A supplier of visitor-service equipment equips showrooms, bank halls and hotel lobbies. It needs a reception robot: a friendly skirted figure that seems to hold an upright touchscreen in both hands. The robot turns its head to a visitor, speaks, shows products and leads the way. Standing visitors and wheelchair users must both reach the screen. It works indoors at 10 to 35 °C on smooth floors, among people who lean on it, spill drinks and switch it off without reading instructions. Staff must be able to push it by hand and change its battery without lifting off the body. No wiring may show.

It charges by plug or on the supplier's existing floor dock. The dock has two contacts 50 mm above the floor and 74 mm apart, with an infrared beacon between them at about 90 mm.

The maker is a small sheet-metal and plastics shop. It has no laminating room, and its output does not carry steel moulds.

| Item | Target or limit |
|---|---|
| Volume | 200 a year |
| Height | 1,300 to 1,650 mm |
| Gap between stands that it passes | 700 mm |
| Circle swept when turning on the spot | 800 mm |
| Mass | 50 kg at most |
| Picture | upright, at least 430 mm tall |
| Picture's place above the floor | within 600 to 1,250 mm |
| Finger press on the screen | 20 N, no wheel lifts |
| Travel speed | 0.7 m/s |
| Floor | 8 mm door strips, ramps of 1 in 12 |
| Emergency stop from full speed | within 0.2 m |
| Push at 1.1 m height without falling | 60 N, any direction |
| Supply | 24 V, 50 W on average, 6 hours |
| Head turn | 40° each way, 50°/s |
| Stairs | stops before any edge |

# The design

**A tall figure on a small base**

The 700 mm gap and the 60 N push work against each other. I make the hem 612 mm across, which leaves 44 mm a side for steering error. Pieces, leads and paint weigh some 45.5 kg, and 3.5 kg of ballast make that 49 kg, or 481 N. With the battery low and behind the axle to balance the screen, I estimate the centre of mass 413 mm up and 11 mm ahead of the axle. The ballast lowers it by some 25 mm, which I keep in reserve.

The robot must turn on the spot, so two driven wheels steer by their speed difference. Wheels 150 mm forward with one castor behind would be simpler. But the body would then turn about a point off its centre and sweep 2 × (306 + 150) = 912 mm. So the axle goes through the middle, with two castors ahead and two behind on a 248 mm radius, as far out as they can swivel inside the hem.

Six wheels on a rigid base fail at the foot of a ramp. On 5° the floor there lies 10 mm below the castors' plane, and the driven wheels would hang. They need springs. With a separate spring for each wheel, a sideways push meets only the castors: 251 N × 0.062 m = 16 N m, or 14 N at the shoulders, before the figure heels. I therefore join both swing arms by a cross bar. The wheels rise and fall together, 8 mm up and 11 mm down, and the tyres, 500 mm apart, become the tipping edges.

The arms pivot 125 mm ahead of the axle and only 35 mm above the floor. A tyre's push thus changes its load by 35/125 = 0.28 of that push. Each spring gives 127 N. With the weight of arm and motor, each tyre bears about 115 N, and 87 N at the ramp's foot.

**Drive and stop**

I size for a 10 mm strip. The front castors bear 149 N, of which the push itself takes off some 26 N. A 25 mm wheel radius multiplies the rest by 1.33, so the push is 164 N. That asks a grip of 164/(230 + 46) = 0.59 and 6.8 N m a motor. On a 1 in 12 ramp, 50 N including rolling needs 2.1 N m. Hub motors of 3 N m rated and 8 N m peak, with 165 mm tyres, cover both without a gearbox.

Each motor has a spring-applied brake of 3 N m. Together they hold 6/0.0825 = 73 N, 1.8 times the 40 N with which the ramp pulls, also when switched off. At an emergency stop, 12 J over 73 N is 0.16 m. A resistor across the drive rail adds up to 50 N at first. That moment asks a grip near 0.63 and all but lifts the rear castors. Levers behind the rear hatch free the brakes for pushing.

**One mast carries the figure**

Formed skins are too soft to carry a screen, so a welded steel column, 38.1 × 1.9 mm, stands on a 6.35 mm chassis plate. A 60 N push and the screen's overhang bend it with 70 N m at the lowest bolt holes, about 30 MPa. Screen, shoulders, bodice and neck all bolt to it.

The arms could hold the screen, but 45 N at the end of printed forearms would make it nod at every touch. Two steel cheeks carry it from the column on two 8 mm shoulder screws, 44 mm apart in reamed holes. The hands end about 2 mm from its edge. Since they must stay there, motors in the arms would have nothing to do, and the arms are fixed. Close-fitting cross pins through an aluminium core set their angles, because a degree of twist would put the fingers on the bezel.

A 21.5 inch panel gives a picture 476 mm tall. It leans back 18°, square to a seated visitor's eyes at 1.2 m height and 1 m distance.

**Skins without moulds**

Laminate is ruled out, and prints of this size would be slow and full of joints. Skirt, hem, bodice, head and screen housing are 3 mm ABS or thinner, vacuum-formed over tools that the shop can cut, then routed and painted. The shapes need draft and blunt corners, and the bodice parts at its sides. Collar, arms, hands and lenses are printed. Formed walls scatter, so skirt, hem and bodice seat on bonded lugs or brackets, with 1 mm between hem and skirt and 1.5 mm in the bodice's seam.

The hatch is closed and gasketed, and its well has a sill that falls outward, since the battery lies below it. Air enters through the chassis and leaves at the waist.

**A head with wires through its neck**

A servo on the neck's axis would block the wires. I set it beside the axis on the head's frame, where its 30-tooth pinion walks round a fixed 60-tooth gear. The post stays hollow. The head turns on two 25 × 37 × 7 bearings. Bringing its inertia of roughly 0.02 kg m² to 60°/s in 0.1 s takes 0.2 N m. The servo gives 1.3 N m at the neck, and 3.8 N m at its peak. A steel pin stops the head at 50°.

**Supply, senses and wires**

The panel, computer and brakes draw 18 + 8 + 12 W, which leaves 12 W of the 50 W for converter loss, sensors and average travel. A 15 Ah pack gives 360/50 = 7.2 hours. The stop button's two contacts each open one of two relays in series, while the computer stays on.

Seven ultrasonic sensors look out of the hem. Six drop sensors watch the floor round it, but they see an edge only some 50 mm ahead, enough for 0.3 m/s. A distance sensor under the screen looks further. Only while it reports level floor may the robot go faster, and backward it keeps to 0.2 m/s. A tilt sensor on the chassis board holds it to 0.2 m/s wherever the floor falls by more than 1°.

The harness runs up beside the column and enters it only below the neck. All leads from the screen end in one plug behind the bodice's back. No wire shows outside.

**Building and opening it**

The swing, castors and drop sensors go under the plate first, then column and ballast on the same four screws, electronics deck and battery. The skirt, complete with hem and sensors, is lowered over the column. Shoulders with arms, brackets, neck and bodice front follow. The finished screen slides in between the hands, and the bodice back closes over its plug. The head comes last. In service the battery lifts out through the hatch's clear opening, 204 × 160 mm, and the deck faces the same opening.

**Check**

- Volume: not shown. Every forming tool is one that the shop can make, but the hours of forming, printing and painting for 200 a year are to be worked out.
- Height: met, 1,470 mm over the crest.
- Gap: met, 612 mm.
- Turning circle: met, about 690 mm over the screen's lower corners.
- Mass: met by calculation, 49 kg with the ballast; to be weighed, as only 1 kg is left.
- Picture: met, 476 mm tall, from 668 to 1,120 mm above the floor. Reach from a wheelchair, whose footrests meet the hem first, is to be tried.
- Finger press: met. 20 N near the top gives 22 N m against the 58 N m that lift the front castors.
- Speed: met by the motors at 81 rpm, but only over floor that the sensor sees as level, and not down ramps.
- Strips and ramps: met by calculation when driving forward; the grip of 0.59 that a 10 mm strip asks is to be tested. At the head of a ramp the floor rises about 10 mm between the castors and the wheels only 8 mm, so one pair of castors lifts a little there; shorter spring caps, with spring posts longer by as much, must give the swing that rise. Driving backward unloads the tyres, and the grip for strips is still to be worked out for it.
- Emergency stop: 0.16 m calculated for level floor at 49 kg, on the brakes alone, which leaves 0.05 s for their delay; brake delay and grip to be tested. Down a 1 in 12 ramp, full speed would take 12 J / (73 − 40) N, or 0.36 m, and miss. The tilt sensor therefore holds the robot to 0.2 m/s there, from which it takes 1 J / 33 N, or 0.03 m, less than the 50 mm at which the drop sensors see an edge. That misses the travel speed there, and the buyer is yet to be asked whether it will do. If not, each brake needs at least (60 + 40) N × 0.0825 m / 2, or 4.1 N m.
- Push: 70 N calculated with the ballast, to be tested. Leaning 3°, with the castors at their worst, the robot bears 481 N × 0.177 m / 1.12 m, or 76 N, straight forward. Obliquely, over one front castor and one tyre, it bears 481 N × 0.163 m / 1.12 m, or 70 N.
- Supply: 24 V met; 7.2 hours calculated, average draw to be tested.
- Heat at 35 °C: not shown. Without a fan, the temperatures on the deck and in the screen housing, with its 26 W, must be calculated.
- Head turn: met, 45° each way at 60°/s.
- Stairs, spilt drinks, sudden switching off and docking: to be tested. The contacts stand at the dock's height and spacing, and the hatch has a socket for the plug.
- Speech and leading the way: open. The two 5 W speakers must be heard in a busy hall, and navigation by encoders, camera and ultrasonic sensors has yet to be designed.

The weak spot is that forward push. The rear castors already lift at 43 N, and the figure then leans until the swing meets its stop. A longer base does not fit the hem, and less load on the tyres would cost the grip for door strips. So four steel plates of 150 × 120 × 6.35 mm, 3.5 kg together, hang under the chassis on the column's foot screws, within 20 mm of the centre of mass. Without them the robot would bear 446 N × 0.163 m / 1.12 m, or 65 N, obliquely, and an error of 12 mm in the estimated centre of mass would use up what that leaves. More ballast would pass the limit of 50 kg. The plates lengthen the stop on level floor by about 0.01 m, and raise the grip that a 10 mm strip asks from 0.52 to 0.59.

design.py (build123d, millimetres) builds the pieces and their assembly, and ends with product, the parts list, where each made piece names the folder of its shop programs. Its other words: bodies: what moves as one, the first standing still; joins: how the copies of a body hold; joints: a tree, each at 0 in the pose drawn; stops: copies that meet at the end of a range; couples: gears, screws, belts and cables; rolls: how it runs on the floor; springs: their two ends; cables: drawn only; order: each copy with the way it comes from, and how far; show: about six seconds of the product at work; along: threaded on before the wire is fixed; yearly: how many are made in a year; spec: the ratings, loads, sizes and flows of such a product; drives: what moves each axis. Part 1 of 5:

FILE: design.py
"""Reception robot: a skirted greeter on two hub motors that holds an upright touchscreen and turns its head."""

import functools
import math
from bisect import bisect
from itertools import accumulate

from build123d import *


SIDES = (1, -1)  # the robot faces -y; its left is +x
RISE, HANG = (Align.CENTER, Align.CENTER, Align.MIN), (Align.CENTER, Align.CENTER, Align.MAX)
UP, DOWN, AHEAD, BEHIND, LEFT, RIGHT = (0, 0, 1), (0, 0, -1), (0, -1, 0), (0, 1, 0), (1, 0, 0), (-1, 0, 0)
CLEAR = {3: 3.4, 4: 4.5, 5: 5.5, 6: 6.6, 8: 9}  # clearance holes, ISO 273 medium
PITCH = {3: 0.5, 4: 0.7, 5: 0.8, 6: 1, 8: 1.25}
PILOT = {2.2: 1.7, 2.9: 2.3, 3.5: 2.8}  # for tapping screws in plastics
INSERT_L = {3: 5, 4: 6, 5: 8}
CLINCH = {3: (4.2, 6.3, 1.5), 4: (5.4, 7.9, 2)}  # hole, body, height
STANDOFF_D = {3: 4.2, 4: 7.1}
PLATE, STOUT, HEAVY, MEDIUM, THIN = 6.35, 4.76, 3.04, 2.66, 1.9  # sheet gauges
BEND_R = {STOUT: 6, HEAVY: 4, MEDIUM: 3, THIN: 2}
WALL = 3
BOND = 0.2  # glue line
FOAM, FOAM_SQUEEZED = 3, 2
PCB = 1.6

# Hem and skirt
HEM_Z, HEM_TOP, HEM_TROUGH = 25, 185, 124
HEM_R, HEM_TOP_R = 306, 296
SCALLOPS, SCALLOP_R, SCALLOP_CORNER = 8, 48, 20
TROUGH_ANGLES = [360 * (k + 0.5) / SCALLOPS for k in range(SCALLOPS)]
WINDOW_W, WINDOW_H, WINDOW_Z = 38, 11, 92
FRONT_ANGLES = [22.5 * k for k in range(-2, 3)]
REAR_ANGLES, BEACON_ANGLE = [157.5, 202.5], 180  # two range sensors and the dock's receiver look back
SONAR_ANGLES = FRONT_ANGLES + REAR_ANGLES
WINDOW_ANGLES = [*SONAR_ANGLES, BEACON_ANGLE]
HEM_GAP = 1  # between hem and skirt, for the scatter of the skirt's wall: each is bonded to the lugs by its moulded inside
SKIRT_Z, WAIST_Z = 108, 720
SKIRT_ROWS = [  # z, half width, front, back, fullness in front and behind, y of the widest line
    (90, 297.9, 297.9, 297.9, 2, 2, 0),
    (150, 294.2, 294.2, 294.2, 2, 2, 0),
    (180, 292.3, 292.3, 292.3, 2, 2, 0),
    (195, 291.1, 291.1, 291.1, 2, 2, 0),
    (275, 268, 283, 260, 2.15, 2, -12),
    (375, 224, 268, 198, 2.6, 2, -32),
    (475, 177, 242, 136, 3, 2, -50),
    (575, 132, 200, 90, 2.8, 2.1, -40),
    (660, 104, 155, 68, 2.45, 2.2, -12),
    (720, 96, 134, 62, 2.3, 2.3, 0),
    (740, 94, 129, 61, 2.3, 2.3, 0),
]
PRESENCE_Z, PRESENCE_D = 548, 12
RECEIVER_AT, RECEIVER_W, RECEIVER_H = (-40, -5), 9, 30
LUG_ANGLES, LUG_R, LUG_TONGUE = [s * a for a in (11, 55, 125, 168) for s in SIDES], 279, 14
HOLDER_R, HOLDER_H, HOLDER_SPAN = 290, 22, 10.4  # flat back, height and degrees of a sensor holder
SONAR_PITCH, SONAR_D, SONAR_SCREWS = 20, 10, 41
DOCK_ANGLES, DOCK_Z, DOCK_D, DOCK_H, DOCK_STUD = (173, 187), 50, 22, 3, 13
HATCH_Z, HATCH_W, WELL_H, HATCH_SUNK, HATCH_LIP = 310, 220, 200, 38, 2  # the battery lifts out through it
SILL, SILL_ANGLE = 24, 37  # the well's foot slopes so far off square to the hatch, and so falls 5 degrees outward
HATCH_H, HATCH_LEDGE, HATCH_OPEN_R = WELL_H - SILL, 8, 34
HATCH_SCREWS = [(u * (HATCH_W / 2 - 9), SILL / 2 + v * (HATCH_H / 2 - 9)) for u in (-1, 1) for v in (-1, 1)]
SWITCH_AT, CHARGE_AT = (-46, -32), (46, -32)  # on the hatch
RING_Z, RING_FLOOR, RING_LIP, RING_OPEN = 702, 5, 10, (62, 48)  # waist ring
WAIST_SCREWS = [(s * x, y) for s in SIDES for x, y in ((70, -12), (34, -58))]

# Running gear
CHASSIS_R, CHASSIS_Z, CHASSIS_CHAMFER = 290, 70, 0.4
CHASSIS_TOP = CHASSIS_Z + PLATE
HAND_HOLES = {-144: (240, 104), -200: (90, 92)}  # by their y: one opening, through which the sensors in the hem and skirt are reached
TRACK, TYRE_D, TYRE_W, HUB_D = 500, 165, 46, 126  # as wide as the skirt allows: both wheels ride on one swing, so the tyres are the tipping edges to the sides
HUB_BRAKE_D, HUB_BRAKE_L, RELEASE_LEVER = 76, 26, (72, 12, 4)  # the motor's own spring-applied brake
AXLE_Z, AXLE_D, AXLE_FLAT, AXLE_END, AXLE_SHOULDER = TYRE_D / 2, 16, 6.5, 146, 198  # the flat ends in a shoulder, which sets the track
CAP_L, CAP_H, CAP_GAP, CAP_THREAD, CAP_DRILL = 56, 12.7, 0.5, 20, 25
CAP_SCREWS = [(x, y) for x in (-12, 12) for y in (-17, 17)]
SWING_W, SWING_H, SWING_Z, SWING_NOSE = 44.45, 20, 25, 137
SWING_X, SWING_TOP = AXLE_SHOULDER - SWING_W / 2, AXLE_Z + AXLE_FLAT - CAP_GAP
SWING, DROOP = 3.7, 5.1  # degrees up and down: 8 and 11 mm at the wheel, which keeps its grip while castors roll over a 10 mm threshold or onto a 5 degree ramp
CROSS_Y, CROSS_W, CROSS_H, CROSS_L, CROSS_SCREWS, CROSS_HOLE = -81, 31.75, 12.7, 2 * AXLE_SHOULDER, (-12, 12), 6.8
CROSS_SPOTS = [s * SWING_X + x for s in SIDES for x in CROSS_SCREWS]
PIVOT_Y, PIVOT_Z, PIVOT_D, PIVOT_L = -125, SWING_Z + SWING_H / 2, 10, 50  # low and far ahead: a tyre's push changes its load by only 0.28 of that push
CLEVIS_IN, CLEVIS_L, CLEVIS_TIP, CLEVIS_SCREWS, CLEVIS_DOWELS = 46.9, 50, 12, (-15, 15), (-13, 13)
CLEVIS_DOWEL, CLEVIS_DOWEL_L, CLEVIS_DOWEL_HOLES = 4, 10, (3.98, 4.03)  # tight in the chassis, a push fit in the bracket
CLEVIS_SLOT = 5.5, 4.05  # the second dowel only clocks the bracket, in a slot that points at the first
# Each tyre bears 115 N and the front castors together 149 N: the 164 N that push them over a 10 mm threshold take a friction of 0.59, and 6.8 N m a motor
SPRING_Y, SPRING_D, SPRING_WIRE, SPRING_COILS, SPRING_FREE = -50, 22, 2.2, 4, 38
POST_HOLE, SLEEVE_D, SEAT_D, SEAT_H = 13.5, 16, 25, 3.5
STOP_WASHER, STOP_WASHER_T, WASHER_POCKET, WASHER_POCKET_H = 18, 1.6, 21, 9
SPRING_Z, SPRING_TOP = SWING_Z + SWING_H, CHASSIS_Z - SEAT_H
SPRING_L = SPRING_TOP - SPRING_Z
HIGH_STOP = round(SPRING_Z + (SPRING_Y + SLEEVE_D / 2 - PIVOT_Y) * math.tan(math.radians(SWING)), 1)  # the arm rises to the spring cap's sleeve
LOW_STOP = round(SWING_Z + WASHER_POCKET_H - (SPRING_Y + STOP_WASHER / 2 - PIVOT_Y) * math.tan(math.radians(DROOP)), 1)  # and falls to the washer under the post
CASTOR_R, CASTOR_ANGLES = 248, (20, -20, 160, -160)  # as far ahead and behind as they can swivel within the hem
DROP_R, DROP_ANGLES, DROP_TILT = 269, (0, 64, -64, 116, -116, 180), 40  # the drop sensors' spots on the floor enclose all six wheels, the outer ones 35 mm outside the tyres' tracks
DROP_HOLDER, DROP_EARS, DROP_EAR_T = (46, 20, 4), 37, 1.5  # width, depth, thin edge; between the sensor's holes
DROP_SCREWS = [(s * 8, 4) for s in SIDES]
FLOOR_BUSHES = [*[(s * 204, y) for y in (-80, 80) for s in SIDES], (0, 100)]  # for the leads of all drop sensors but the foremost

# Supply and electronics
BATTERY, BATTERY_Y, BATTERY_PLAY = (160, 115, 80), 180, 1.5  # under the hatch, through which a straight driver reaches the strap's screws
TRAY_L, TRAY_LIP, STRAP_W, STRAP_SCREW = 210, 25, 40, 93
BATTERY_Z = CHASSIS_TOP + THIN
EARTH_AT, SENSOR_CLIP = (115, 84), (75, -60)  # on the chassis plate

# The deck stands on the column's back and faces the hatch; its places are as seen from there
DECK, DECK_Z, DECK_BOLTS = (280, 320), 285, (-150, 150)
DECK_GROMMET, MOTOR_CLIP = (-SENSOR_CLIP[0], 141), (85, -140)
DRIVER, DRIVER_AT, DRIVER_FOOT = (150, 97, 31), (0, -92), 3
DRIVER_SCREWS = [(x, y) for x in (-70, 70) for y in (-30, 30)]
MAIN_BOARD, MAIN_BOARD_AT, MAIN_BOARD_LIFT = (146, 84), (-62, 80), 8
MAIN_BOARD_HOLES = [(x, y) for x in (-68, 68) for y in (-37, 37)]
TERMINAL_AT, FUSE_AT, BRANCH_AT, CONVERTER_AT = (-80, 15), (0, 15), (-118, -55), (80, 80)
RELAYS = {"drive": (62, 15), "supply": (62, 135)}
RESISTORS = {"brake": (108, 15), "precharge": (108, 135)}
UNIT_EARS = {CONVERTER_AT: ((-43, 0), (43, 0)), FUSE_AT: ((-24, 0), (24, 0)), TERMINAL_AT: ((-33, 0), (33, 0)), BRANCH_AT: ((0, -34), (0, 34))} | dict.fromkeys(RELAYS.values(), ((-22, 0),))
UNIT_SCREWS, UNIT_FOOT = [(x + u, y + v) for (x, y), ears in UNIT_EARS.items() for u, v in ears], 2.5
BRAKE_SCREWS, BRAKE_FOOT = [(s * 9.15, s * 9.9) for s in SIDES], 2

BATTERY_PLUGS, BATTERY_PLUG_Z, SOCKET = {"out": -50, "charge": 50}, 55, 8
DRIVER_PLUGS, DRIVER_PLUG_Z = {1: -45, -1: 45, "supply": -16, "link": 14}, 18
UNIT_H = 28  # the terminals of the units on the deck lie at this height
MAIN_PLUGS = {"supply": (-53, 33), "drive coil": (-39, 33), "supply coil": (-28, 33), "stop": (-14, 33), "driver": (2, 33), "computer": (17, 33), "rail": (30, 33)}
MAIN_PLUGS |= {"socket": (64, 22), "dock": (64, 4), "battery": (64, -22), "beacon": (39, -34), "presence": (-54, -23), "remote": (-41, -23)}
MAIN_PLUGS |= {f"range {k}": (13 * k - 54, -34) for k in range(len(SONAR_ANGLES))} | {f"drop {k}": (13 * k - 28, -23) for k in range(len(DROP_ANGLES))}

# Frame
COLUMN, COLUMN_WALL, COLUMN_Y, NECK_Z = 38.1, 1.9, 8, 1170
COLUMN_Z, COLUMN_TOP = CHASSIS_TOP + PLATE, NECK_Z - PLATE
COLUMN_FRONT, COLUMN_BACK = COLUMN_Y - COLUMN / 2, COLUMN_Y + COLUMN / 2
FOOT = 120
FOOT_SCREWS = [(x, y) for x in (-45, 45) for y in (-45, 45)]
BALLAST, BALLAST_PLATES = (150, 120), 4  # 3.5 kg, which bring the robot to 49 kg; they stay clear of the cross bar and the motors' leads
CABLE_HOLE_Z, CABLE_HOLE_D = 1138, 20  # the harness runs up beside the column, and enters its back only under the neck
WAIST_BUSHES = [(s * 38, COLUMN_Y) for s in SIDES]
WAIST_VENT, WAIST_VENT_Y = (60, 20), -31
HARNESS_X, HARNESS_Z = 46, 1005  # the screen's one plug, on a wing of the rear bracket
SUB_BODY, SUB_FLANGE, SUB_SCREWS, SUB_HOOD = (10.8, 39), (12.5, 53, 1), 47, (16, 53, 36)  # D-sub 25
BRACKET_BOLTS, CHEEK_BOLTS, CHEEK_BOLT_Y = (822, 968), (836, 880), 14
FITTED_D, FITTED_L, FITTED_HOLE, FITTED_SLEEVE, FITTED_SEAT = 8, 50, 8.03, 12.7, 12.8  # the screen hangs on two ISO 7379 shoulders in reamed holes, which keep its tilt within 0.2 degrees
THICK_WASHER, THICK_WASHER_T, NUT_WASHER_T = (8.4, 21), 4, 1.6  # DIN 7349: one at each end, so that both cheeks lie on the ground shoulder and the nut clamps them
BAR, BAR_WALL, BAR_BOLTS = 25.4, 1.6, (1062, 1096)
SADDLE_Z, SADDLE_H, SADDLE_LEG, SADDLE_PLAY = 1048, 88, 24, 0.3  # it straddles the column, and keeps the yoke level within 0.2 degrees
CRUSH_D, CRUSH_WALL, CRUSH_HOLE, WELD_CHAMFER = 9.525, 1.2, 9.6, 1.5  # sleeves that keep the bolts from crushing the tubes
BAR_Y = COLUMN_FRONT - MEDIUM - BAR / 2
BRACKET_W, TAB_W, BAFFLE_W, TAB_LOW, LOWER_LEG = 36, 62, 132, 772, 804
UPPER_LEG, TAB_HIGH = {1: 986, -1: 1050}, {1: 1106, -1: 1090}
SPEAKER_Z, GASKET_H, GASKET_T, GASKET_SQUEEZED = 1026, 66, 6, 4.4
SPEAKER_SPOTS = [(s * 33, SPEAKER_Z) for s in SIDES]

# Bodice
BODICE_ROWS = [  # as for the skirt
    (700, 98, 138, 63, 2.4, 2.3, 0),
    (720, 96, 134, 62, 2.4, 2.3, 0),
    (800, 88, 122, 61, 2.4, 2.3, 0),
    (900, 91, 113, 66, 2.4, 2.4, 0),
    (1000, 106, 108, 74, 2.6, 2.4, 0),
    (1060, 127, 102, 78, 2.7, 2.5, 0),
    (1120, 150, 90, 77, 2.8, 2.6, 0),
    (1165, 156, 72, 70, 2.8, 2.8, 0),
    (1196, 148, 47, 60, 2.8, 2.8, 0),
    (1211, 134, 24, 42, 2.8, 2.8, 0),
    (1216, 120, 9, 12, 2.8, 2.8, 0),
]
BODICE_Z, BODICE_DRAFT, BODICE_PAST, SEAM = WAIST_Z + 1, 3, 6, 0.5
BODICE_SEAM = 1.5  # between front and back, so that each seats on its bracket before their trimmed edges meet
DIMPLES = {1: ((22, 785, 112), (30, 1094, 84)), -1: ((22, 785, 53), (22, 1078, 70))}  # x, z and depth of the screw seats
DIMPLE_D = 14
STRIP_T, STRIP_BOND, STRIP_LAP, STRIP_FILM = 3, 14, 6, 0.05  # a strip behind each side seam
SEAM_SCREWS, SEAM_SCREW_IN, SEAM_TAB, SEAM_BOSS = (806, 926, 1018), 18, (28, 26), (11, 10)  # about these heights, and so far behind the seam
GRILLE_DEPTH = DIMPLES[1][1][2] + GASKET_SQUEEZED  # a flat across the chest, on which the speakers' gasket seals
RIDGE_DEPTH = 98  # the crest between that flat and the upper screw seats is blunt, as the sheet forms it
STOP_Z, STOP_SEAT, STOP_SEAT_D, STOP_HOLE = 1015, 80, 48, 22.3  # the 22 mm stop button, on a boss between the shoulder blades
NECKLINE_X, NECKLINE_Z, NECKLINE_TIP, NECKLINE_BACK = 114, 1204, 1158, 46
COLLAR_UNDER, COLLAR_WALL, COLLAR_SCREW = 3.6, 2.5, 48
COLLAR_RIM_Z = NECKLINE_Z - 12  # under the bodice's back the collar ends in a level rim
NECK_D, NECK_TOP, NECK_FLANGE = 76, 1247, 3
PORT_W, PORT_H, PORT_Z, PORT_R = 62, 136, 880, 8  # where the screen's bracket leaves the bodice
GRILLE = [(-15, 26), (-5, 38), (5, 38), (15, 26)]  # offset and length of the sound slots
SLOT_W, VENT_L = 5, 44

# Arms
SHOULDER_X, SHOULDER_Z, SHOULDER_R, SHOULDER_BAND = 165, 1120, 53, 3
FLANGE_D, FLANGE_SCREWS, FLANGE_DOWEL, FLANGE_DOWEL_HOLE = 95, ((0, 36), (26, -26), (-26, -26)), 18, 5.98  # the bodice's shoulders close round the flanges, which take a push or pull on them
DOWEL_SOCKET = 6.2, 10
ARM_X, ARM_R, ARM_TOP = 193, 24, 1108
CAP_ARCH_R, CAP_ARCH_Z = 23, 1082  # an arch leaves a land of 1.6 on the cap's lip, where the arm's socket runs out of the dome
ELBOW_Z, ELBOW_R, CUFF = 915, 29, 22
FOREARM_L, FOREARM_DROP, WRIST_R = 130, 7, 21.5
CORE_D, CORE_WALL, CORE_Z, CORE_TOP = 15.875, 1.6, 903, 1143
ARM_PIN, ARM_PIN_L, ARM_PIN_HOLES, ARM_PIN_SLOT = 5, 35, (4.98, 5.03), 5.1  # two cross pins clock cap, core and forearm; tight in the core, a push fit in the cap
CAP_PIN_Z, CAP_PIN_DEPTH, ELBOW_PIN_Z = 1126, 40, 925
ARM_SPIGOT, WRIST_SPIGOT, WRIST_SCREW = (40, 8), (32, 24), 12
PALM_ROWS = [  # along the forearm: inner and outer side, lower and upper edge, fullness
    (0, -21, 21, -21, 21, 2),
    (14, -19, 19, -21, 21, 2),
    (35, -15, 19, -27, 27, 2.3),
    (58, -10, 18, -34, 32, 2.8),
    (72, -6, 16, -34, 32, 3),
    (80, -2, 11, -30, 28, 3),
]
THUMB_ROWS = [(16, -9, 9, 0, 16, 2), (30, -16, 9, 9, 36, 2), (48, -21, 1, 26, 47, 2), (66, -29, -11, 34, 51, 2), (73, -29, -16, 37, 50, 2), (76, -26, -21, 41, 46, 2)]
HAND_WALL = 3.5
FINGERS, FINGER_R, CURL_R, CURL_X = ((23, 64), (7, 69), (-9, 71), (-25, 68)), 7.5, 28, -22

# Screen, in its own frame: x across, y up its face, z towards the visitor
SCREEN_Y, SCREEN_Z, SCREEN_TILT = -226, 894, 18
BEZEL_W, BEZEL_H, BEZEL_D, BEZEL_R, BEZEL_WALL, BEZEL_DRAFT = 322, 542, 22, 16, 2.5, 3
VIEW_W, VIEW_H, VIEW_R = 278, 495, 2.5
MIC_Y, MIC_HOLE = 262.5, 3.5
AERIAL_X, AERIAL_Z, AERIAL_HOLE, AERIAL_WASHER = -32, -11, 6.5, 0.8
FLOOR_EYE_D, FLOOR_EYE_BODY = 8, (26, 11, 6)  # in the bezel's underside it sees the floor from the hem to 1 m ahead, and 780 wide at 330 before the castors
LEAD_SLOT_Y = -245
GLASS_W, GLASS_H, PANEL_T = 296, 513, 13
PANEL_Z = -BEZEL_WALL - FOAM_SQUEEZED
CARRIER_Z = PANEL_Z - PANEL_T
BACK_W, BACK_H, BACK_R, BACK_WALL = 315, 535, 12.5, 1.9
HUMP_W, HUMP_H, HUMP_DRAFT, VESA_LIFT = 240, 400, 30, 22
MOUNT_LIFT, MOUNT_HOLE = 25, 8  # the standoffs pass through the back, and the cheeks bear on them
MOUNT_Z = CARRIER_Z - MOUNT_LIFT
SHROUD_SCREWS = [(s * 50, 0) for s in SIDES]
BACK_SCREWS = [(x, y) for x in (-153, 153) for y in (-225, -75, 75, 225)]
PANEL_SCREWS = [(x, y) for x in (-108, 108) for y in (-90, 90)]
VESA = [(x, y) for x in (-50, 50) for y in (-50, 50)]  # VESA 100, M4
BACK_PORT, BACK_PORT_D = (0, 12), 30
BACK_VENTS = [(x, y) for x in range(-70, 71, 20) for y in (-150, 150)]
COMPUTER, COMPUTER_Y, COMPUTER_LIFT = (146, 100), -118, 6
COMPUTER_HOLES = [(x, y) for x in (-68, 68) for y in (-45, 45)]
COMPUTER_PLUGS = {name: 11 * (k - 3.5) for k, name in enumerate((-1, "microphone", "supply", "face", "panel", "camera", "chassis", 1))}  # along its upper edge
CHEEK_FLANGE, CHEEK_END, SHROUD_END = 62, (824, 892), -100

# Neck mechanism
POST_FLANGE_D, POST_FLANGE_H, POST_PILOT, POST_PILOT_H, POST_SHANK, POST_BORE, POST_PCD = 62, 6.5, 25, 3, 28.5, 16.5, 46
BEARING_BORE, BEARING_D, BEARING_W, BEARING_INNER, BEARING_RACE = 25, 37, 7, 28.8, 33.6  # 6805
BEARING_ZS = (1246, 1271)
FRAME_Z = BEARING_ZS[1] + BEARING_W
CLIP_GROOVE, CLIP_SLOT = 23.9, 1.3  # DIN 471
SPACER_D, SPACER_BORE, SPACER_L = 28.575, 25.2, BEARING_ZS[1] - BEARING_ZS[0] - BEARING_W
HUB_OD, HUB_FLANGE_D, HUB_FLANGE_H, HUB_PILOT, HUB_PILOT_H, HUB_WAIST, HUB_LAND, HUB_PCD, HUB_SKIRT = 48, 68, 12, 41.5, 2.5, 34, 29.6, 57, 2
MODULE, GEAR_TEETH, PINION_TEETH, BACKLASH = 1, 60, 30, 0.1
GEAR_Z, GEAR_BORE, GEAR_HUB_D, GEAR_HUB_H, GEAR_W = 1286, 23, 37, 13, 7
KEY, KEY_L, KEY_SHAFT, KEY_HUB = 3, 16, 1.8, 1.4  # DIN 6885 A, a small size for a hollow shaft; depths in shaft and hub
PINION_W, PINION_BORE, PINION_SEAT = 8, 8, 1
SERVO_Y = -MODULE * (GEAR_TEETH + PINION_TEETH) / 2
HORN_D, HORN_TOP, HORN_T, HORN_SCREWS = 20, 16.6, 3, (-7, 7)
PAN, PAN_STOP, STOP_R, STOP_PIN, STOP_PIN_HOLE, STOP_PIN_L = 45, 50, 24, 5, 4.98, 40
FRAME_W, FRAME_FRONT, FRAME_BACK, FRAME_H = 100, -62, 44, 66
SKULL_SCREWS = [(x, z) for x in (-40, 40) for z in (24, 56)]

# Head, about its own centre
HEAD_R, HEAD_Y, HEAD_Z = 120, -24, 1344
PAN_Y, NECK_HOLE_R, THROAT_R = -HEAD_Y, NECK_D / 2 + 1.5, 58
LINING_R = HEAD_R - WALL - BOND  # what is bonded inside the shells
EAR_X, EAR_FLOOR, EAR_R, EAR_DISC_R, EAR_RISE, EAR_SCREW_R = 100, 88, 60.5, 42, 4, 33
EAR_ANGLES, EAR_BOARD_R = (45, 135, 225, 315), 57
EYE_X, EYE = 43, (16.5, ((11, 0, 31), (-11, 0, 31)))  # end radius, and the circles that it lies within
MOUTH_Z, MOUTH = -68, (4, ((0, 11, 22), (0, -85, 90)))
LIGHT_WALL, LEDGE = 2, 1.2
CREST_FROM, CREST_TO, CREST_HALF, CREST_EDGE, CREST_RISE = 47, 140, 19, 2.5, 5.5  # degrees above the nose
CREST_PEG, CREST_SCREWS, CREST_SEAT = 70, (136, 152), 123.5
CAMERA_ANGLE, CAMERA_WINDOW, CAMERA_SEAT, CAMERA_WINDOW_T = 36, 20, 124.3, 1
CAMERA_Y, CAMERA_Z = -74.8, 75.6  # the camera looks level, with the tip of its pinhole lens close behind the sloping window
LENS_D, LENS_L, LENS_BASE, LENS_TIP, CAMERA_HOLE = 12, 22, (14, 4), (4, 7), 16
CAMERA_BOARD, CAMERA_SCREWS = (38, 18), [(-15, 0), (15, 0)]
FACE_BOARD_Y = -72
FACE_BOARD = [(68, 34), (-68, 34), (-68, -42), (-24, -82), (24, -82), (68, -42)]
FACE_BOARD_HOLES = [(s * x, z) for s in SIDES for x, z in ((14, 28), (48, -46))]
FACE_PLUGS = {"supply": (0, 16), "computer": (0, 4), "servo": (0, -8), 1: (30, -42), -1: (-30, -42)}  # on its back

# Swivel castor 50 x 20
CASTOR_D = 50  # wheel diameter
CASTOR_W = 20  # tread width
CASTOR_H = 70  # total height, floor to plate top
CASTOR_PL = 60  # plate length
CASTOR_PW = 60  # plate width
CASTOR_PT = 2  # plate thickness
CASTOR_HX = 48  # bolt holes apart, along the plate's length
CASTOR_HY = 48  # bolt holes apart, along its width
CASTOR_HOLE = 6.2  # bolt hole
CASTOR_OFF = 23  # axle behind the swivel axis
CASTOR_HUB = 25  # hub length, between the fork's legs
CASTOR_AXLE = 6  # axle bolt
CASTOR_T = 2  # fork sheet thickness
CASTOR_RACE = 40  # diameter of the swivel bearing
CASTOR_RH = 8  # height of the swivel bearing

# Emergency stop button, 22 mm
ESTOP_D = 22  # threaded body in the hole
ESTOP_COLLAR = 29.5  # collar diameter
ESTOP_COLLAR_H = 11  # collar height
ESTOP_HEAD = 40  # mushroom head diameter
ESTOP_HEAD_H = 19  # head height
ESTOP_RISE = 39  # head's top above the panel
ESTOP_TRAVEL = 5  # travel to the latch
ESTOP_PANEL = 2  # panel thickness that it is drawn for
ESTOP_MAX_PANEL = 5  # thickest panel
ESTOP_NUT = 29  # fixing ring diameter
ESTOP_NUT_H = 6  # fixing ring height
ESTOP_DEEP = 47  # depth behind the panel's front
ESTOP_BLOCK_W = 10  # width of one contact block
ESTOP_BLOCK_L = 38  # length of the contact blocks
ESTOP_BLOCKS = 2  # contact blocks side by side
ESTOP_SCREW = 5.5  # head of a terminal screw, turned from behind

# Round rocker switch
ROCKER_HOLE = 23  # hole in the panel
ROCKER_BEZEL = 26  # bezel's diameter
ROCKER_LIP = 2.2  # bezel's height above the panel
ROCKER_PANEL_MIN = 0.8  # thinnest panel
ROCKER_PANEL_MAX = 2.5  # thickest panel
ROCKER_DEPTH = 17  # body behind the panel's front, without terminals
ROCKER_BALL = 19.2  # rocker's diameter
ROCKER_TIP = 10  # rocker's tilt to either side
ROCKER_TABS = [(0, -3.5), (0, 3.5)]  # terminals' places
ROCKER_TAB = 6.3  # terminals' width
ROCKER_TAB_T = 0.8  # terminals' thickness
ROCKER_TAB_L = 8  # terminals' length

# Loudspeaker 52 x 52
SPEAKER_W = 52  # frame's width, both ways
SPEAKER_DEEP = 32  # depth behind the flange
SPEAKER_CUT = 48  # cut-out
SPEAKER_PITCH = 42  # between the screw holes, both ways
SPEAKER_HOLE = 3.4  # screw hole
SPEAKER_TRAY = 18  # basket depth
SPEAKER_MAG = 40  # magnet diameter
SPEAKER_MAG_T = 8  # magnet thickness
SPEAKER_MAG_ID = 20  # magnet's hole
SPEAKER_PLATE = 3  # thickness of each steel plate at the magnet

# GX16 charge socket
GX_RING = 2  # pins on the circle
GX_PC = 7.6  # pins' circle
GX_PIND = 2  # pin diameter
GX_THREAD = 16  # thread, pitch 1 mm
GX_FRONT = 11.5  # from the panel's back to the front end
GX_FLANGE = 19  # flange diameter
GX_FT = 2.5  # flange thickness
GX_REAR = 16  # diameter behind the flange
GX_BACK = 7.5  # from the panel's back to the insert's end
GX_CUP = 4.5  # length of the solder cups
GX_L = 23.5  # length overall
GX_INSIDE = 13.2  # bore for the plug
GX_NUT = 18  # nut across flats
GX_NUTT = 2  # nut thickness

# Circlip DIN 471 25 x 1.2
CIRCLIP_T = 1.2  # ring thickness
CIRCLIP_LUG = 4.4  # height of the lugs, across the ring
CIRCLIP_B = 3  # ring's width opposite the gap
CIRCLIP_HOLE = 2  # plier holes
CIRCLIP_WIDE = 4  # width of a lug, along the ring
CIRCLIP_GAP = 3.6  # gap between the lugs, fitted

# Grommet 20 x 15
GROMMET_HOLE = 20  # hole in the panel
GROMMET_T = COLUMN_WALL  # panel thickness
GROMMET_BORE = 15  # bore, for the cable
GROMMET_OD = 24  # flange diameter
GROMMET_F = 2  # flange thickness, each side
GROMMET_H = GROMMET_T + 2 * GROMMET_F  # height over all

# Plain bush of the swing arms
BUSH_BORE = 10  # shaft diameter
BUSH_OD = 12  # housing bore
BUSH_L = 10  # length in all, flange included
BUSH_FLANGE = 18  # flange diameter
BUSH_T = 1  # flange thickness
BUSH_CH = 0.8  # length of the lead-in outside
WAY_BORE, WAY_OD, WAY_L, WAY_FLANGE = 15, 17, 9, 23  # the same for the cable ways, which the leads pass with their plugs on

# Nylon P-clip
PCLIP_D = 7  # diameter of the cable or bundle that it holds
PCLIP_W = 10  # width of the band
PCLIP_T = 1.2  # thickness of the band
PCLIP_BEND = 1  # inner radius of the upper leg's bend
PCLIP_HOLE = 4.4  # screw hole
PCLIP_HX = 11.5  # from the cable's axis to the screw
PCLIP_END = 16.5  # from the cable's axis to the legs' end
PCLIP_AXIS, PCLIP_LEGS = PCLIP_D / 2 + PCLIP_T, 2 * PCLIP_T + 0.2

# Crimp ring terminal M5
CRIMP_HOLE = 5.3  # hole in the ring
CRIMP_B = 8  # ring's outer diameter
CRIMP_T = 0.75  # ring thickness
CRIMP_F = 7  # from the stud's axis to the sleeve
CRIMP_H = 10  # sleeve length
CRIMP_BARREL = 3.3  # barrel's outer diameter
CRIMP_BARREL_L = 4.8  # barrel length
CRIMP_SLEEVE = 4.3  # sleeve diameter

# Standard servo
SERVO_CL = 40.4  # case length
SERVO_W = 20  # case width
SERVO_EARS = 54.5  # length over the ears
SERVO_ET = 2.5  # ear thickness
SERVO_HX = 49.5  # pitch of the ear holes along the case
SERVO_HY = 10  # pitch of the ear holes across the case; 0 if one hole an ear
SERVO_HOLE = 4.4  # ear hole
SERVO_UP = 10  # case top above the ears' underside
SERVO_DOWN = 26.7  # case bottom below the ears' underside
SERVO_AX = 10.1  # output's axis from the nearer end of the case
SERVO_BOSS = 13  # collar round the output, diameter
SERVO_BH = 1.6  # collar's height
SERVO_GEAR = 10  # second round cover beside the collar, diameter
SERVO_SPLINE = 5.9  # output spline's outer diameter
SERVO_TEETH = 25  # spline teeth
SERVO_SH = 3.8  # spline's height above the collar
SERVO_SCREW = 3  # horn screw's thread
SERVO_WIRE = 1.3  # width of one wire in the flat lead
SERVO_MID = SERVO_AX - SERVO_CL / 2
SERVO_SCREWS = [(SERVO_MID + u * SERVO_HX / 2, v * SERVO_HY / 2) for u in SIDES for v in SIDES]

SCREEN = Plane((0, SCREEN_Y, SCREEN_Z), x_dir=LEFT, z_dir=(0, -math.cos(math.radians(SCREEN_TILT)), math.sin(math.radians(SCREEN_TILT))))
FOREARM = Plane((0, 0, 0), x_dir=LEFT, z_dir=(0, -math.cos(math.radians(FOREARM_DROP)), -math.sin(math.radians(FOREARM_DROP))))
HEAD = Pos(0, HEAD_Y, HEAD_Z)


def facing(point, way):
    return Location(Plane(point, z_dir=way))


def around(radius, angles):
    return [(radius * math.cos(math.radians(a)), radius * math.sin(math.radians(a))) for a in angles]


HUB_SCREWS = around(HUB_PCD / 2, range(45, 360, 90))
NECK_SCREWS = around(POST_PCD / 2, range(0, 360, 90))


def sampled(rows, count):
    """Rows at even steps, on curves that pass through the given ones and never overshoot them."""
    steps = [math.hypot(b[0] - a[0], max(abs(v - u) for u, v in zip(a[1:5], b[1:5]))) for a, b in zip(rows, rows[1:])]
    rates = [[(v - u) / h for u, v in zip(a, b)] for a, b, h in zip(rows, rows[1:], steps)]
    slopes = [rates[0], *([2 * p * q / (p + q) if p * q > 0 else 0 for p, q in zip(a, b)] for a, b in zip(rates, rates[1:])), rates[-1]]
    out = []
    for i in range(count):
        s, k = i * sum(steps) / (count - 1), 0
        while k < len(steps) - 1 and s > steps[k]:
            s, k = s - steps[k], k + 1
        t, h = s / steps[k], steps[k]
        out.append([(1 + 2 * t) * (1 - t) ** 2 * a + t * (1 - t) ** 2 * h * p + t * t * (3 - 2 * t) * b + t * t * (t - 1) * h * q for a, b, p, q in zip(rows[k], rows[k + 1], slopes[k], slopes[k + 1])])
    return out


def half_outline(z, x0, x1, mid, depth, power, slope=0):
    """Half of a rounded section from x1 to x0, reaching depth from mid. Power 2 is an ellipse, 3 is full; its sides lean in by slope."""
    x, half, lean = (x0 + x1) / 2, (x1 - x0) / 2, slope * abs(depth)
    turns = [k * math.pi / 400 for k in range(401)]
    rise = [math.sin(t) ** (2 / power) if 0 < k < 400 else 0 for k, t in enumerate(turns)]
    fine = [Vector(x + (half - lean * r) * math.copysign(abs(math.cos(t)) ** (2 / power), math.cos(t)), mid + depth * r, z) for t, r in zip(turns, rise)]
    run = [0, *accumulate((b - a).length for a, b in zip(fine, fine[1:]))]
    spots = [(bisect(run, s := run[-1] * k / 12) - 1, s) for k in range(1, 12)]
    points = [fine[0], *(fine[i] + (fine[i + 1] - fine[i]) * ((s - run[i]) / (run[i + 1] - run[i])) for i, s in spots), fine[-1]]
    ways = [Vector(-lean, way * depth, 0).normalized() * (run[-1] / 12) for way in (1, -1)]
    return Edge.make_spline(points, ways, parameters=list(range(13)), scale=False)


def outline(z, half, front, back, front_power, back_power, mid, slope=0):
    return Wire([half_outline(z, -half, half, mid, -front - mid, front_power, slope), half_outline(z, -half, half, mid, back - mid, back_power, slope)])


def inside(fine, z, wall):
    """The row at height z of the room that lies wall inside a figure."""
    row = min(fine, key=lambda r: abs(r[0] - z))
    near = [r for r in fine if abs(r[0] - z) <= wall + 1e-6] if wall else [row]
    return [z, *(min(r[i] - math.sqrt(max(wall**2 - (r[0] - z) ** 2, 0)) for r in near) for i in (1, 2, 3)), *row[4:]]


@functools.cache
def skirt_body(wall=0):
    fine = sampled(SKIRT_ROWS, 4000)
    return Solid.make_loft([outline(*inside(fine, r[0], wall)) for r in sampled(SKIRT_ROWS, 36)])


def skirt_plane(z, side):
    """The plane that touches the skirt's front (1) or back (-1) at height z."""
    fine = sampled(SKIRT_ROWS, 4000)
    low, at, high = (inside(fine, z + step, 0)[2 if side > 0 else 3] for step in (-10, 0, 10))
    lean = math.radians(round(math.degrees(math.atan2(low - high, 20))))
    return Plane((0, -side * at, z), x_dir=(side, 0, 0), z_dir=(0, -side * math.cos(lean), math.sin(lean)))


SKIRT_FRONT, SKIRT_BACK = skirt_plane(PRESENCE_Z, 1), skirt_plane(HATCH_Z, -1)
HATCH = SKIRT_BACK.offset(THIN - HATCH_SUNK)


@functools.cache
def bodice_rows(wall):
    """Rows of the bodice, or of the room wall inside it, each with the slope that gives its sides their draft."""
    fine, rows = sampled(BODICE_ROWS, 6000), sampled(BODICE_ROWS, 44)
    low, top = rows[0][0], rows[-1][0]
    steep = [min(math.hypot(1, (b[1] - a[1]) / (b[0] - a[0])), 3) for a, b in zip([rows[0], *rows], [*rows[1:], rows[-1]])]
    return [(*inside(fine, r[0] - wall * (r[0] - low) / (top - low), wall), math.tan(math.radians(BODICE_DRAFT)) * s) for r, s in zip(rows, steep)]


@functools.cache
def bodice_half(side, wall=0, past=BODICE_PAST):
    """The solid front (1) or back (-1) of the bodice, facing -y, with its shoulder stubs, screw seats, and the speakers' flat or the stop button's boss; it runs past the parting."""
    wires = []
    for z, half, front, back, front_power, back_power, _, slope in bodice_rows(wall):
        arch = half_outline(z, -half, half, 0, *((-front, front_power) if side > 0 else (-back, back_power)), slope)
        corners = [(-half, 0, z), (-half - slope * past, past, z), (half + slope * past, past, z), (half, 0, z)]
        wires.append(Wire([arch, *(Edge.make_line(a, b) for a, b in zip(corners, corners[1:]))]))
    with BuildPart() as half:
        add(Solid.make_loft(wires))
        with BuildSketch(Plane.YZ):
            with Locations((past + 2, SHOULDER_Z)):
                Ellipse(SHOULDER_R + past + 1.5 - wall, SHOULDER_R + 0.3 - wall)
            with Locations((past - 1, SHOULDER_Z)):
                Rectangle(200, 200, align=(Align.MIN, Align.CENTER), mode=Mode.SUBTRACT)
        extrude(amount=SHOULDER_X + 6 + wall, both=True)
        mitre = wall * math.tan(math.radians(22.5))
        if side > 0:
            with BuildSketch(Plane.YZ):
                Polygon(*[(wall - GRILLE_DEPTH - out, SPEAKER_Z + s * (GASKET_H / 2 + mitre + out)) for s, out in ((-1, 0), (-1, 25), (1, 25), (1, 0))][::-1], align=None)
                with Locations((wall - RIDGE_DEPTH, SPEAKER_Z)):
                    Rectangle(10, SHOULDER_Z - SPEAKER_Z, align=(Align.MAX, Align.MIN))
            extrude(amount=120, both=True, mode=Mode.SUBTRACT)
        else:
            with Locations(facing((0, wall - STOP_SEAT, STOP_Z), BEHIND)):
                Cone(STOP_SEAT_D / 2 - mitre, STOP_SEAT_D / 2 - mitre + 15, 15, align=RISE)
        floor = DIMPLE_D / 2 + mitre
        with Locations(*[facing((s * x, wall - depth, z), AHEAD) for x, z, depth in DIMPLES[side] for s in SIDES]):
            Cone(floor, floor + 20, 20, align=RISE, mode=Mode.SUBTRACT)
    return half.part


def limb(rows):
    return Solid.make_loft([Wire([half_outline(z, x0, x1, (y0 + y1) / 2, way * (y1 - y0) / 2, power) for way in SIDES]) for z, x0, x1, y0, y1, power in sampled(rows, 16)])


def folded(plane, points, thick):
    """The section of a bent sheet whose middle runs through points."""
    with BuildSketch(plane) as section:
        with BuildLine():
            FilletPolyline(*points, radius=BEND_R[thick] + thick / 2)
        trace(line_width=thick)
    return section.sketch


def turned(points):
    with BuildPart() as part:
        with BuildSketch(Plane.XZ):
            Polygon(*points, align=None)
        revolve(axis=Axis.Z)
    return part.part


def spur_outline(teeth):
    """Involute teeth of 20 degrees, the first on +x."""
    pitch, pressure = MODULE * teeth / 2, math.radians(20)
    base, tip, root = pitch * math.cos(pressure), pitch + MODULE, pitch - 1.25 * MODULE
    involute = lambda a: math.tan(a) - a
    half = lambda r: (math.pi * MODULE / 2 - BACKLASH) / (2 * pitch) + involute(pressure) - involute(math.acos(min(base / r, 1)))
    spot = lambda r, a: (r * math.cos(a), r * math.sin(a))
    edges, radii = [], (root, pitch, tip)
    for k in range(teeth):
        a, b = 2 * math.pi * k / teeth, 2 * math.pi * (k + 1) / teeth
        rising, falling = [spot(r, a - half(r)) for r in radii], [spot(r, a + half(r)) for r in radii[::-1]]
        edges += [Edge.make_three_point_arc(*rising), Edge.make_three_point_arc(rising[-1], spot(tip, a), falling[0]), Edge.make_three_point_arc(*falling)]
        edges.append(Edge.make_three_point_arc(falling[-1], spot(root, (a + b) / 2), spot(root, b - half(root))))
    return Face(Wire(edges))


def insert_hole(size):
    """The hole for a heat-set insert below z = 0."""
    return Solid.make_cylinder((size + 1) / 2, INSERT_L[size] + 2, Plane((0, 0, 0), z_dir=DOWN))


# Hem and skirt


def hem_radius(z):
    return HEM_R + (HEM_TOP_R - HEM_R) * (z - HEM_Z) / (HEM_TOP - HEM_Z)


def scallop():
    """What the hem loses between two crests, seen from outside; y is the height."""
    half = HEM_TOP_R * math.sin(math.pi / SCALLOPS)
    side = [(SCALLOP_CORNER, HEM_TROUGH), (half - SCALLOP_CORNER, HEM_TOP), (half + 12, HEM_TOP), (half + 12, HEM_TOP + 25)]
    with BuildSketch() as bite:
        Polygon(*side, *[(-x, z) for x, z in side[::-1]], align=None)
        fillet(bite.vertices().filter_by(lambda v: abs(v.X) < half), SCALLOP_R)
    return bite.sketch


def hem_view(angle):
    """Upright, before the hem at an angle from the front; its origin is on the floor."""
    return Plane(Rot(0, 0, angle) * Plane.XZ.offset(HEM_R).location)


def hem_place(angle, z):
    """On the hem's outside, z along its normal."""
    return Rot(0, 0, angle) * facing((0, -hem_radius(z), z), (0, HEM_Z - HEM_TOP, HEM_R - HEM_TOP_R))


def window_outline(grow=0):
    with BuildSketch() as window:
        RectangleRounded(WINDOW_W + 2 * grow, WINDOW_H + 2 * grow, 4 + grow)
    return window.sketch


def make_hem():
    with BuildPart() as hem:
        add(turned([(HEM_R - WALL, HEM_Z), (HEM_R, HEM_Z), (HEM_TOP_R, HEM_TOP), (HEM_TOP_R - WALL, HEM_TOP)]))
        for angle in TROUGH_ANGLES:
            extrude(hem_view(angle) * scallop(), amount=-50, mode=Mode.SUBTRACT)
        for angle in WINDOW_ANGLES:
            extrude(hem_view(angle) * Pos(0, WINDOW_Z) * window_outline(), amount=-20, mode=Mode.SUBTRACT)
        with Locations(*[hem_place(a, DOCK_Z) for a in DOCK_ANGLES]):
            Cylinder(CLEAR[5] / 2, 20, mode=Mode.SUBTRACT)
    return hem.part


def skirt_front_holes():
    with BuildSketch() as holes:
        Circle(PRESENCE_D / 2)
        with Locations(RECEIVER_AT):
            SlotOverall(RECEIVER_H, RECEIVER_W, rotation=90)
    return holes.sketch


def well_outline(grow=0):
    with BuildSketch() as well:
        RectangleRounded(HATCH_W + 2 * grow, WELL_H + 2 * grow, 12 + grow)
    return well.sketch


def hatch_outline(grow=0, corner=12):
    with BuildSketch() as hatch:
        with Locations((0, SILL / 2)):
            RectangleRounded(HATCH_W + 2 * grow, HATCH_H + 2 * grow, corner + grow)
    return hatch.sketch


def hatch_opening(grow=0):
    return hatch_outline(grow - HATCH_LEDGE, HATCH_OPEN_R + HATCH_LEDGE)


def make_skirt():
    with BuildPart() as skirt:
        add(skirt_body())
        with Locations((0, 0, SKIRT_Z)):
            Box(700, 700, WAIST_Z - SKIRT_Z, align=RISE, mode=Mode.INTERSECT)
        add(skirt_body(WALL), mode=Mode.SUBTRACT)
        extrude(SKIRT_FRONT * skirt_front_holes(), amount=15, both=True, mode=Mode.SUBTRACT)
        extrude(SKIRT_BACK * well_outline(HATCH_LIP), amount=50, both=True, mode=Mode.SUBTRACT)
    return skirt.part


def hem_block(points, span):
    """A block behind the hem's front, span degrees wide."""
    with BuildPart() as block:
        with BuildSketch(Plane.XZ.rotated((0, 0, -90 - span / 2))):
            Polygon(*points, align=None)
        revolve(axis=Axis.Z, revolution_arc=span)
    return block.part


def make_hem_lug():
    """All eight are screwed to a spare chassis plate as jig. The skirt is bonded round their tongues and on their ledges; the hem is lowered over both to the jig's stop."""
    low, ledge, high = CHASSIS_TOP, SKIRT_Z - BOND, SKIRT_Z + LUG_TONGUE
    face = [(hem_radius(z) - WALL - BOND, z) for z in (low, ledge)]
    tongue = [(hem_radius(z) - 2 * WALL - HEM_GAP - BOND, z) for z in (ledge, high)]
    with BuildPart() as lug:
        add(hem_block([(LUG_R - 9, low), *face, *tongue, (tongue[1][0] - 4, high), (tongue[1][0] - 7, low + 14), (LUG_R - 9, low + 14)], 7))
        with Locations(facing((0, -LUG_R, low), DOWN)):
            add(insert_hole(5), mode=Mode.SUBTRACT)
    return lug.part


def make_sensor_window():
    """Three lands enter the hem's window, and locate it there."""
    low, high = WINDOW_Z - HOLDER_H / 2, WINDOW_Z + HOLDER_H / 2
    with BuildPart() as window:
        add(hem_block([(HOLDER_R - 5, low), *[(hem_radius(z) - WALL - BOND, z) for z in (low, high)], (HOLDER_R - 5, high)], HOLDER_SPAN))
        split(bisect_by=Plane.XZ.offset(HOLDER_R), keep=Keep.TOP)
        with BuildSketch(Plane.XZ.offset(HOLDER_R)):
            with Locations((0, WINDOW_Z)):
                add(window_outline(-BOND))
                with GridLocations(SONAR_PITCH, 0, 2, 1):
                    Rectangle(SONAR_D - 4, 2 * WINDOW_H, mode=Mode.SUBTRACT)  # where the rim would be thinner than two beads
        extrude(amount=hem_radius(WINDOW_Z) - HOLDER_R - 1.2)
        with Locations(*[facing((s * SONAR_PITCH / 2, -HOLDER_R, WINDOW_Z), AHEAD) for s in SIDES]):
            Cylinder(SONAR_D / 2 + 0.2, 20, align=RISE, mode=Mode.SUBTRACT)
        with Locations(*[facing((s * SONAR_SCREWS / 2, -HOLDER_R, WINDOW_Z), AHEAD) for s in SIDES]):
            Cylinder(PILOT[2.2] / 2, 6.5, align=RISE, mode=Mode.SUBTRACT)
    return window.part


def make_receiver_window():
    """Dark resin that passes the remote control's infrared light."""
    with BuildPart() as window:
        with Locations(SKIRT_FRONT.location * Pos(*RECEIVER_AT, -12)):
            Box(RECEIVER_W + 14, RECEIVER_H + 12, 20, align=RISE)
        add(skirt_body(WALL + BOND), mode=Mode.INTERSECT)
        with BuildSketch(SKIRT_FRONT.offset(-11)):
            with Locations(RECEIVER_AT):
                SlotOverall(RECEIVER_H - 0.6, RECEIVER_W - 0.6, rotation=90)
        extrude(amount=8.5)
    return window.part


def make_hatch_frame():
    """Bonded inside the skirt, with a lip in its opening; z = 0 is the skirt's skin at the well's middle. What is spilt runs down the hatch and out over the sill."""
    floor, seat, to_hatch = Plane.XY.offset(-HATCH_SUNK - 9), Plane.XY.offset(-HATCH_SUNK), SKIRT_BACK.location.inverse()
    with BuildPart() as lip:
        extrude(floor * well_outline(HATCH_LIP - 0.3), amount=HATCH_SUNK + 15)
        add(to_hatch * skirt_body(0.5), mode=Mode.INTERSECT)
    with BuildPart() as well:
        extrude(seat * well_outline(-0.5), amount=60)
        split(bisect_by=Plane(Location((0, SILL + 0.5 - WELL_H / 2, -HATCH_SUNK), (SILL_ANGLE - 90, 0, 0))))
    with BuildPart() as frame:
        extrude(floor * well_outline(8), amount=HATCH_SUNK + 15)
        add(to_hatch * skirt_body(WALL + BOND), mode=Mode.INTERSECT)
        add(lip.part)
        add(well.part, mode=Mode.SUBTRACT)
        fillet(frame.edges(Select.LAST).filter_by(GeomType.BSPLINE), 0.8)
        extrude(hatch_opening(), amount=-60, mode=Mode.SUBTRACT)
        extrude(seat * hatch_opening(HATCH_LEDGE - 1), amount=-GASKET_SQUEEZED, mode=Mode.SUBTRACT)
        with Locations(*[(x, y, -HATCH_SUNK) for x, y in HATCH_SCREWS]):
            add(insert_hole(4), mode=Mode.SUBTRACT)
    return frame.part


def make_hatch_gasket():
    """Lies in the frame's rebate, inside the screws; the hatch squeezes it until it bears on the frame's corners."""
    with BuildPart() as gasket:
        with BuildSketch():
            add(hatch_opening(HATCH_LEDGE - 1.2))
            add(hatch_opening(), mode=Mode.SUBTRACT)
        extrude(amount=GASKET_T)
    return gasket.part

def make_hatch():
    """Closed, for the battery lies under it: the skirt takes its air in through the chassis and lets it out through the waist."""
    with BuildPart() as hatch:
        with BuildSketch():
            add(hatch_outline(-1.5))
            for spots, hole in ((HATCH_SCREWS, CLEAR[4]), ([SWITCH_AT], ROCKER_HOLE), ([CHARGE_AT], 16.2)):  # GX16 socket
                with Locations(*spots):
                    Circle(hole / 2, mode=Mode.SUBTRACT)
        extrude(amount=-THIN)
    return hatch.part


def make_waist_ring():
    lip_top, fine = WAIST_Z + RING_LIP, sampled(BODICE_ROWS, 2000)
    lip = lambda wall: Face(outline(RING_Z, *inside(fine, lip_top, wall)[1:], math.tan(math.radians(BODICE_DRAFT))))
    with BuildPart() as ring:
        add(skirt_body(WALL + BOND))
        with Locations((0, 0, RING_Z)):
            Box(400, 400, WAIST_Z - RING_Z, align=RISE, mode=Mode.INTERSECT)
        extrude(Pos(0, 0, 2) * lip(WALL + 1.2), amount=lip_top - RING_Z - 2, dir=UP)
        extrude(Pos(0, 0, RING_FLOOR) * lip(WALL + 4.2), amount=40, dir=UP, mode=Mode.SUBTRACT)
        with BuildSketch(Plane.XY.offset(RING_Z)):
            Ellipse(*RING_OPEN)
            with Locations(*WAIST_SCREWS):
                Circle(CLEAR[5] / 2)
        extrude(amount=RING_FLOOR, mode=Mode.SUBTRACT)
    return ring.part


DOCK_PROFILE = [(0, DOCK_H), (DOCK_D / 2 - 1, DOCK_H), (DOCK_D / 2, DOCK_H - 1), (DOCK_D / 2, 0), (1.9, 0), (1.9, -2), (2.5, -2), (2.5, 0.6 - DOCK_STUD), (1.9, -DOCK_STUD), (0, -DOCK_STUD)]


def make_dock_contact():
    return turned(DOCK_PROFILE)


# Bodice, collar and neck


def neckline():
    """What the collar's opening takes from the bodice's front, seen from ahead."""
    with BuildSketch() as opening:
        Polygon((0, NECKLINE_TIP), (NECKLINE_X, NECKLINE_Z), (NECKLINE_X, 1240), (-NECKLINE_X, 1240), (-NECKLINE_X, NECKLINE_Z), align=None)
        fillet(opening.vertices().group_by(Axis.Y)[1], 8)
        fillet(opening.vertices().group_by(Axis.Y)[0], 100)
    return opening.sketch


def nape():
    """What it takes from the back, seen from above."""
    with BuildSketch() as opening:
        with BuildLine():
            ThreePointArc((-NECKLINE_X, -8), (0, -NECKLINE_BACK), (NECKLINE_X, -8))
            Polyline((NECKLINE_X, -8), (NECKLINE_X, 20), (-NECKLINE_X, 20), (-NECKLINE_X, -8))
        make_face()
        fillet(opening.vertices().group_by(Axis.Y)[0], 8)
    return opening.sketch


def bodice_port(grow=0):
    with BuildSketch() as port:
        with Locations((0, PORT_Z)):
            RectangleRounded(PORT_W + 2 * grow, PORT_H + 2 * grow, PORT_R + grow)
    return port.sketch


def grille():
    with BuildSketch() as slots:
        for offset, length in GRILLE:
            with Locations(*[(x, z + offset) for x, z in SPEAKER_SPOTS]):
                SlotOverall(length, SLOT_W)
    return slots.sketch


def bodice_shell(side):
    with BuildPart() as shell:
        add(bodice_half(side))
        with Locations((0, -BODICE_SEAM / 2, BODICE_Z)):
            Box(2 * (SHOULDER_X - SEAM), 200, 600, align=(Align.CENTER, Align.MAX, Align.MIN), mode=Mode.INTERSECT)
        add(bodice_half(side, WALL), mode=Mode.SUBTRACT)
        with Locations(*[facing((s * x, -depth, z), AHEAD) for x, z, depth in DIMPLES[side] for s in SIDES]):
            Cylinder(CLEAR[4] / 2, 10, mode=Mode.SUBTRACT)
    return shell.part


def make_bodice_front():
    with BuildPart() as front:
        add(bodice_shell(1))
        for opening in (neckline(), bodice_port(), grille()):
            extrude(Plane.XZ * opening, amount=150, dir=AHEAD, mode=Mode.SUBTRACT)
    return front.part


def seam_seat(z, side):
    """On the outside of the bodice's back, behind the left (1) or right (-1) seam, in the row nearest to z; it looks outward."""
    rows = bodice_rows(0)
    k = min(range(len(rows)), key=lambda k: abs(rows[k][0] - z))
    low, here, high = (half_outline(z, -half, half, 0, back, power, slope) for z, half, _, back, _, power, _, slope in rows[k - 1 : k + 2])
    t = side * SEAM_SCREW_IN / here.length % 1
    return facing(here @ t, (here % t).cross(high @ t - low @ t))


SEAM_SEATS = {s: [seam_seat(z, s) for z in SEAM_SCREWS] for s in SIDES}
SEAM_HOLES, SEAM_INSERT = [Rot(0, 0, 180) * seat for s in SIDES for seat in SEAM_SEATS[s]], Pos(0, 0, -WALL - 0.3)


def make_left_seam_strip():
    """Bonded in the bodice's front while it is screwed to the back, which it laps; its tabs leave the cheek bolts free."""
    room = lambda wall: Solid.make_loft([outline(*row) for row in bodice_rows(wall) if row[0] < SHOULDER_Z])
    tabs = [seat.position.Z for seat in SEAM_SEATS[1]]
    with BuildPart() as strip:
        with BuildSketch(Plane.YZ) as side_view:
            with Locations((-STRIP_BOND, (tabs[0] + tabs[-1]) / 2)):
                Rectangle(STRIP_BOND + STRIP_LAP, tabs[-1] - tabs[0] + SEAM_TAB[1], align=(Align.MIN, Align.CENTER))
            with Locations(*[(0, z) for z in tabs]):
                Rectangle(*SEAM_TAB, align=(Align.MIN, Align.CENTER))
            fillet(side_view.vertices().group_by(Axis.X)[-1], 8)
        extrude(amount=SHOULDER_X)
        add(room(WALL + STRIP_T), mode=Mode.SUBTRACT)
        with Locations(*SEAM_SEATS[1]):
            Cylinder(SEAM_BOSS[0] / 2, WALL + SEAM_BOSS[1], align=HANG)
        add(room(WALL + STRIP_FILM), mode=Mode.INTERSECT)
        skin = [edge for face in strip.faces().filter_by(GeomType.BSPLINE) if face.normal_at().X > 0 for edge in face.edges()]
        fillet([edge for edge in skin if skin.count(edge) == 1], 0.8)
        with Locations(*SEAM_SEATS[1]):
            Cylinder(2.5, WALL + SEAM_BOSS[1] + 1, align=HANG, mode=Mode.SUBTRACT)
    return strip.part


def make_right_seam_strip():
    with BuildPart() as strip:
        add(mirror(make_left_seam_strip(), about=Plane.YZ, mode=Mode.PRIVATE))
    return strip.part


def make_bodice_back():
    with BuildPart() as back:
        add(bodice_shell(-1))
        extrude(Plane.XY.offset(1195) * nape(), amount=40, dir=UP, mode=Mode.SUBTRACT)
        with Locations(facing((0, -STOP_SEAT, STOP_Z), AHEAD)):
            Cylinder(STOP_HOLE / 2, 10, mode=Mode.SUBTRACT)
        with Locations(*SEAM_HOLES):
            Cylinder(CLEAR[4] / 2, 10, mode=Mode.SUBTRACT)
    return back.part


def make_speaker_gasket():
    """Seals each speaker to its sound slots, so that the bodice is the speakers' box."""
    with BuildPart() as gasket:
        with BuildSketch():
            RectangleRounded(BAFFLE_W, GASKET_H, 10)
            with Locations(*[(x, 0) for x, _ in SPEAKER_SPOTS]):
                RectangleRounded(SPEAKER_W + 2, SPEAKER_W + 2, 5, mode=Mode.SUBTRACT)
        extrude(amount=GASKET_T)
    return gasket.part


def make_collar():
    dome = lambda wall: Solid.make_loft([outline(*row) for row in bodice_rows(wall) if row[0] > 1100])
    with BuildPart() as posts:
        with Locations((0, 0, NECK_Z + NECK_FLANGE)):
            Cylinder(NECK_D / 2 + 3, 60, align=RISE)
        with Locations(*[(s * COLLAR_SCREW, 0, NECK_Z) for s in SIDES]):
            Cylinder(5.5, 60, align=RISE)
    with BuildPart() as room:
        add(dome(COLLAR_UNDER + COLLAR_WALL))
        with Locations((0, 0, COLLAR_RIM_Z)):
            Box(400, 100, 120, align=(Align.CENTER, Align.MIN, Align.MAX))
        add(posts.part, mode=Mode.SUBTRACT)
    with BuildPart() as collar:
        add(dome(COLLAR_UNDER))
        with BuildSketch(Plane.XZ):
            reach = NECKLINE_X + 8
            Polygon((-25, NECKLINE_TIP - 4), (25, NECKLINE_TIP - 4), (reach, COLLAR_RIM_Z), (reach, 1240), (-reach, 1240), (-reach, COLLAR_RIM_Z), align=None)
        extrude(amount=100, both=True, mode=Mode.INTERSECT)
        add(room.part, mode=Mode.SUBTRACT)
        with Locations((0, 0, NECK_Z)):
            Cylinder(NECK_D / 2 + 0.3, 80, align=RISE, mode=Mode.SUBTRACT)
        top = [edge for face in collar.faces() if face.normal_at().Z > 0.1 for edge in face.edges()]
        fillet([edge for edge in top if top.count(edge) == 1], 0.6)
        with Locations(*[facing((s * COLLAR_SCREW, 0, NECK_Z), DOWN) for s in SIDES]):
            add(insert_hole(4), mode=Mode.SUBTRACT)
    return collar.part


def make_neck_sleeve():
    r, high = NECK_D / 2, NECK_TOP - NECK_Z
    return turned([(r - 2.5, 0), (r + 3, 0), (r + 3, NECK_FLANGE), (r, NECK_FLANGE), (r, high - 1), (r - 1, high), (r - 2.5, high)])


# Arms


def make_shoulder_cap():
    """About the middle of its flat face, which bears on the shoulder bar's flange."""
    arm, roof = ARM_X - SHOULDER_X, ARM_TOP - SHOULDER_Z
    with BuildPart() as cap:
        with BuildSketch():
            with BuildLine():
                Polyline((SHOULDER_BAND + SHOULDER_R, 0), (0, 0), (0, SHOULDER_R), (SHOULDER_BAND, SHOULDER_R))
                RadiusArc((SHOULDER_BAND, SHOULDER_R), (SHOULDER_BAND + SHOULDER_R, 0), SHOULDER_R)
            make_face()
        revolve(axis=Axis.X)
        with Locations((arm, 0, roof)):
            Cylinder(ARM_R + BOND, 60, align=HANG, mode=Mode.SUBTRACT)
            Cylinder(CORE_D / 2 + BOND, CORE_TOP - ARM_TOP + 0.5, align=RISE, mode=Mode.SUBTRACT)
        with Locations(facing((arm, 0, CAP_ARCH_Z - SHOULDER_Z), LEFT)):
            Cylinder(CAP_ARCH_R, SHOULDER_R, align=RISE, mode=Mode.SUBTRACT)
        with Locations(*[facing((0, y, z), RIGHT) for y, z in FLANGE_SCREWS]):
            add(insert_hole(5), mode=Mode.SUBTRACT)
        with Locations(facing((0, 0, FLANGE_DOWEL), LEFT)):
            Cylinder(DOWEL_SOCKET[0] / 2, DOWEL_SOCKET[1], align=RISE, mode=Mode.SUBTRACT)
        with Locations(facing((0, 0, CAP_PIN_Z - SHOULDER_Z), LEFT)):
            Cylinder(ARM_PIN_HOLES[1] / 2, CAP_PIN_DEPTH + 2, align=RISE, mode=Mode.SUBTRACT)
    return cap.part
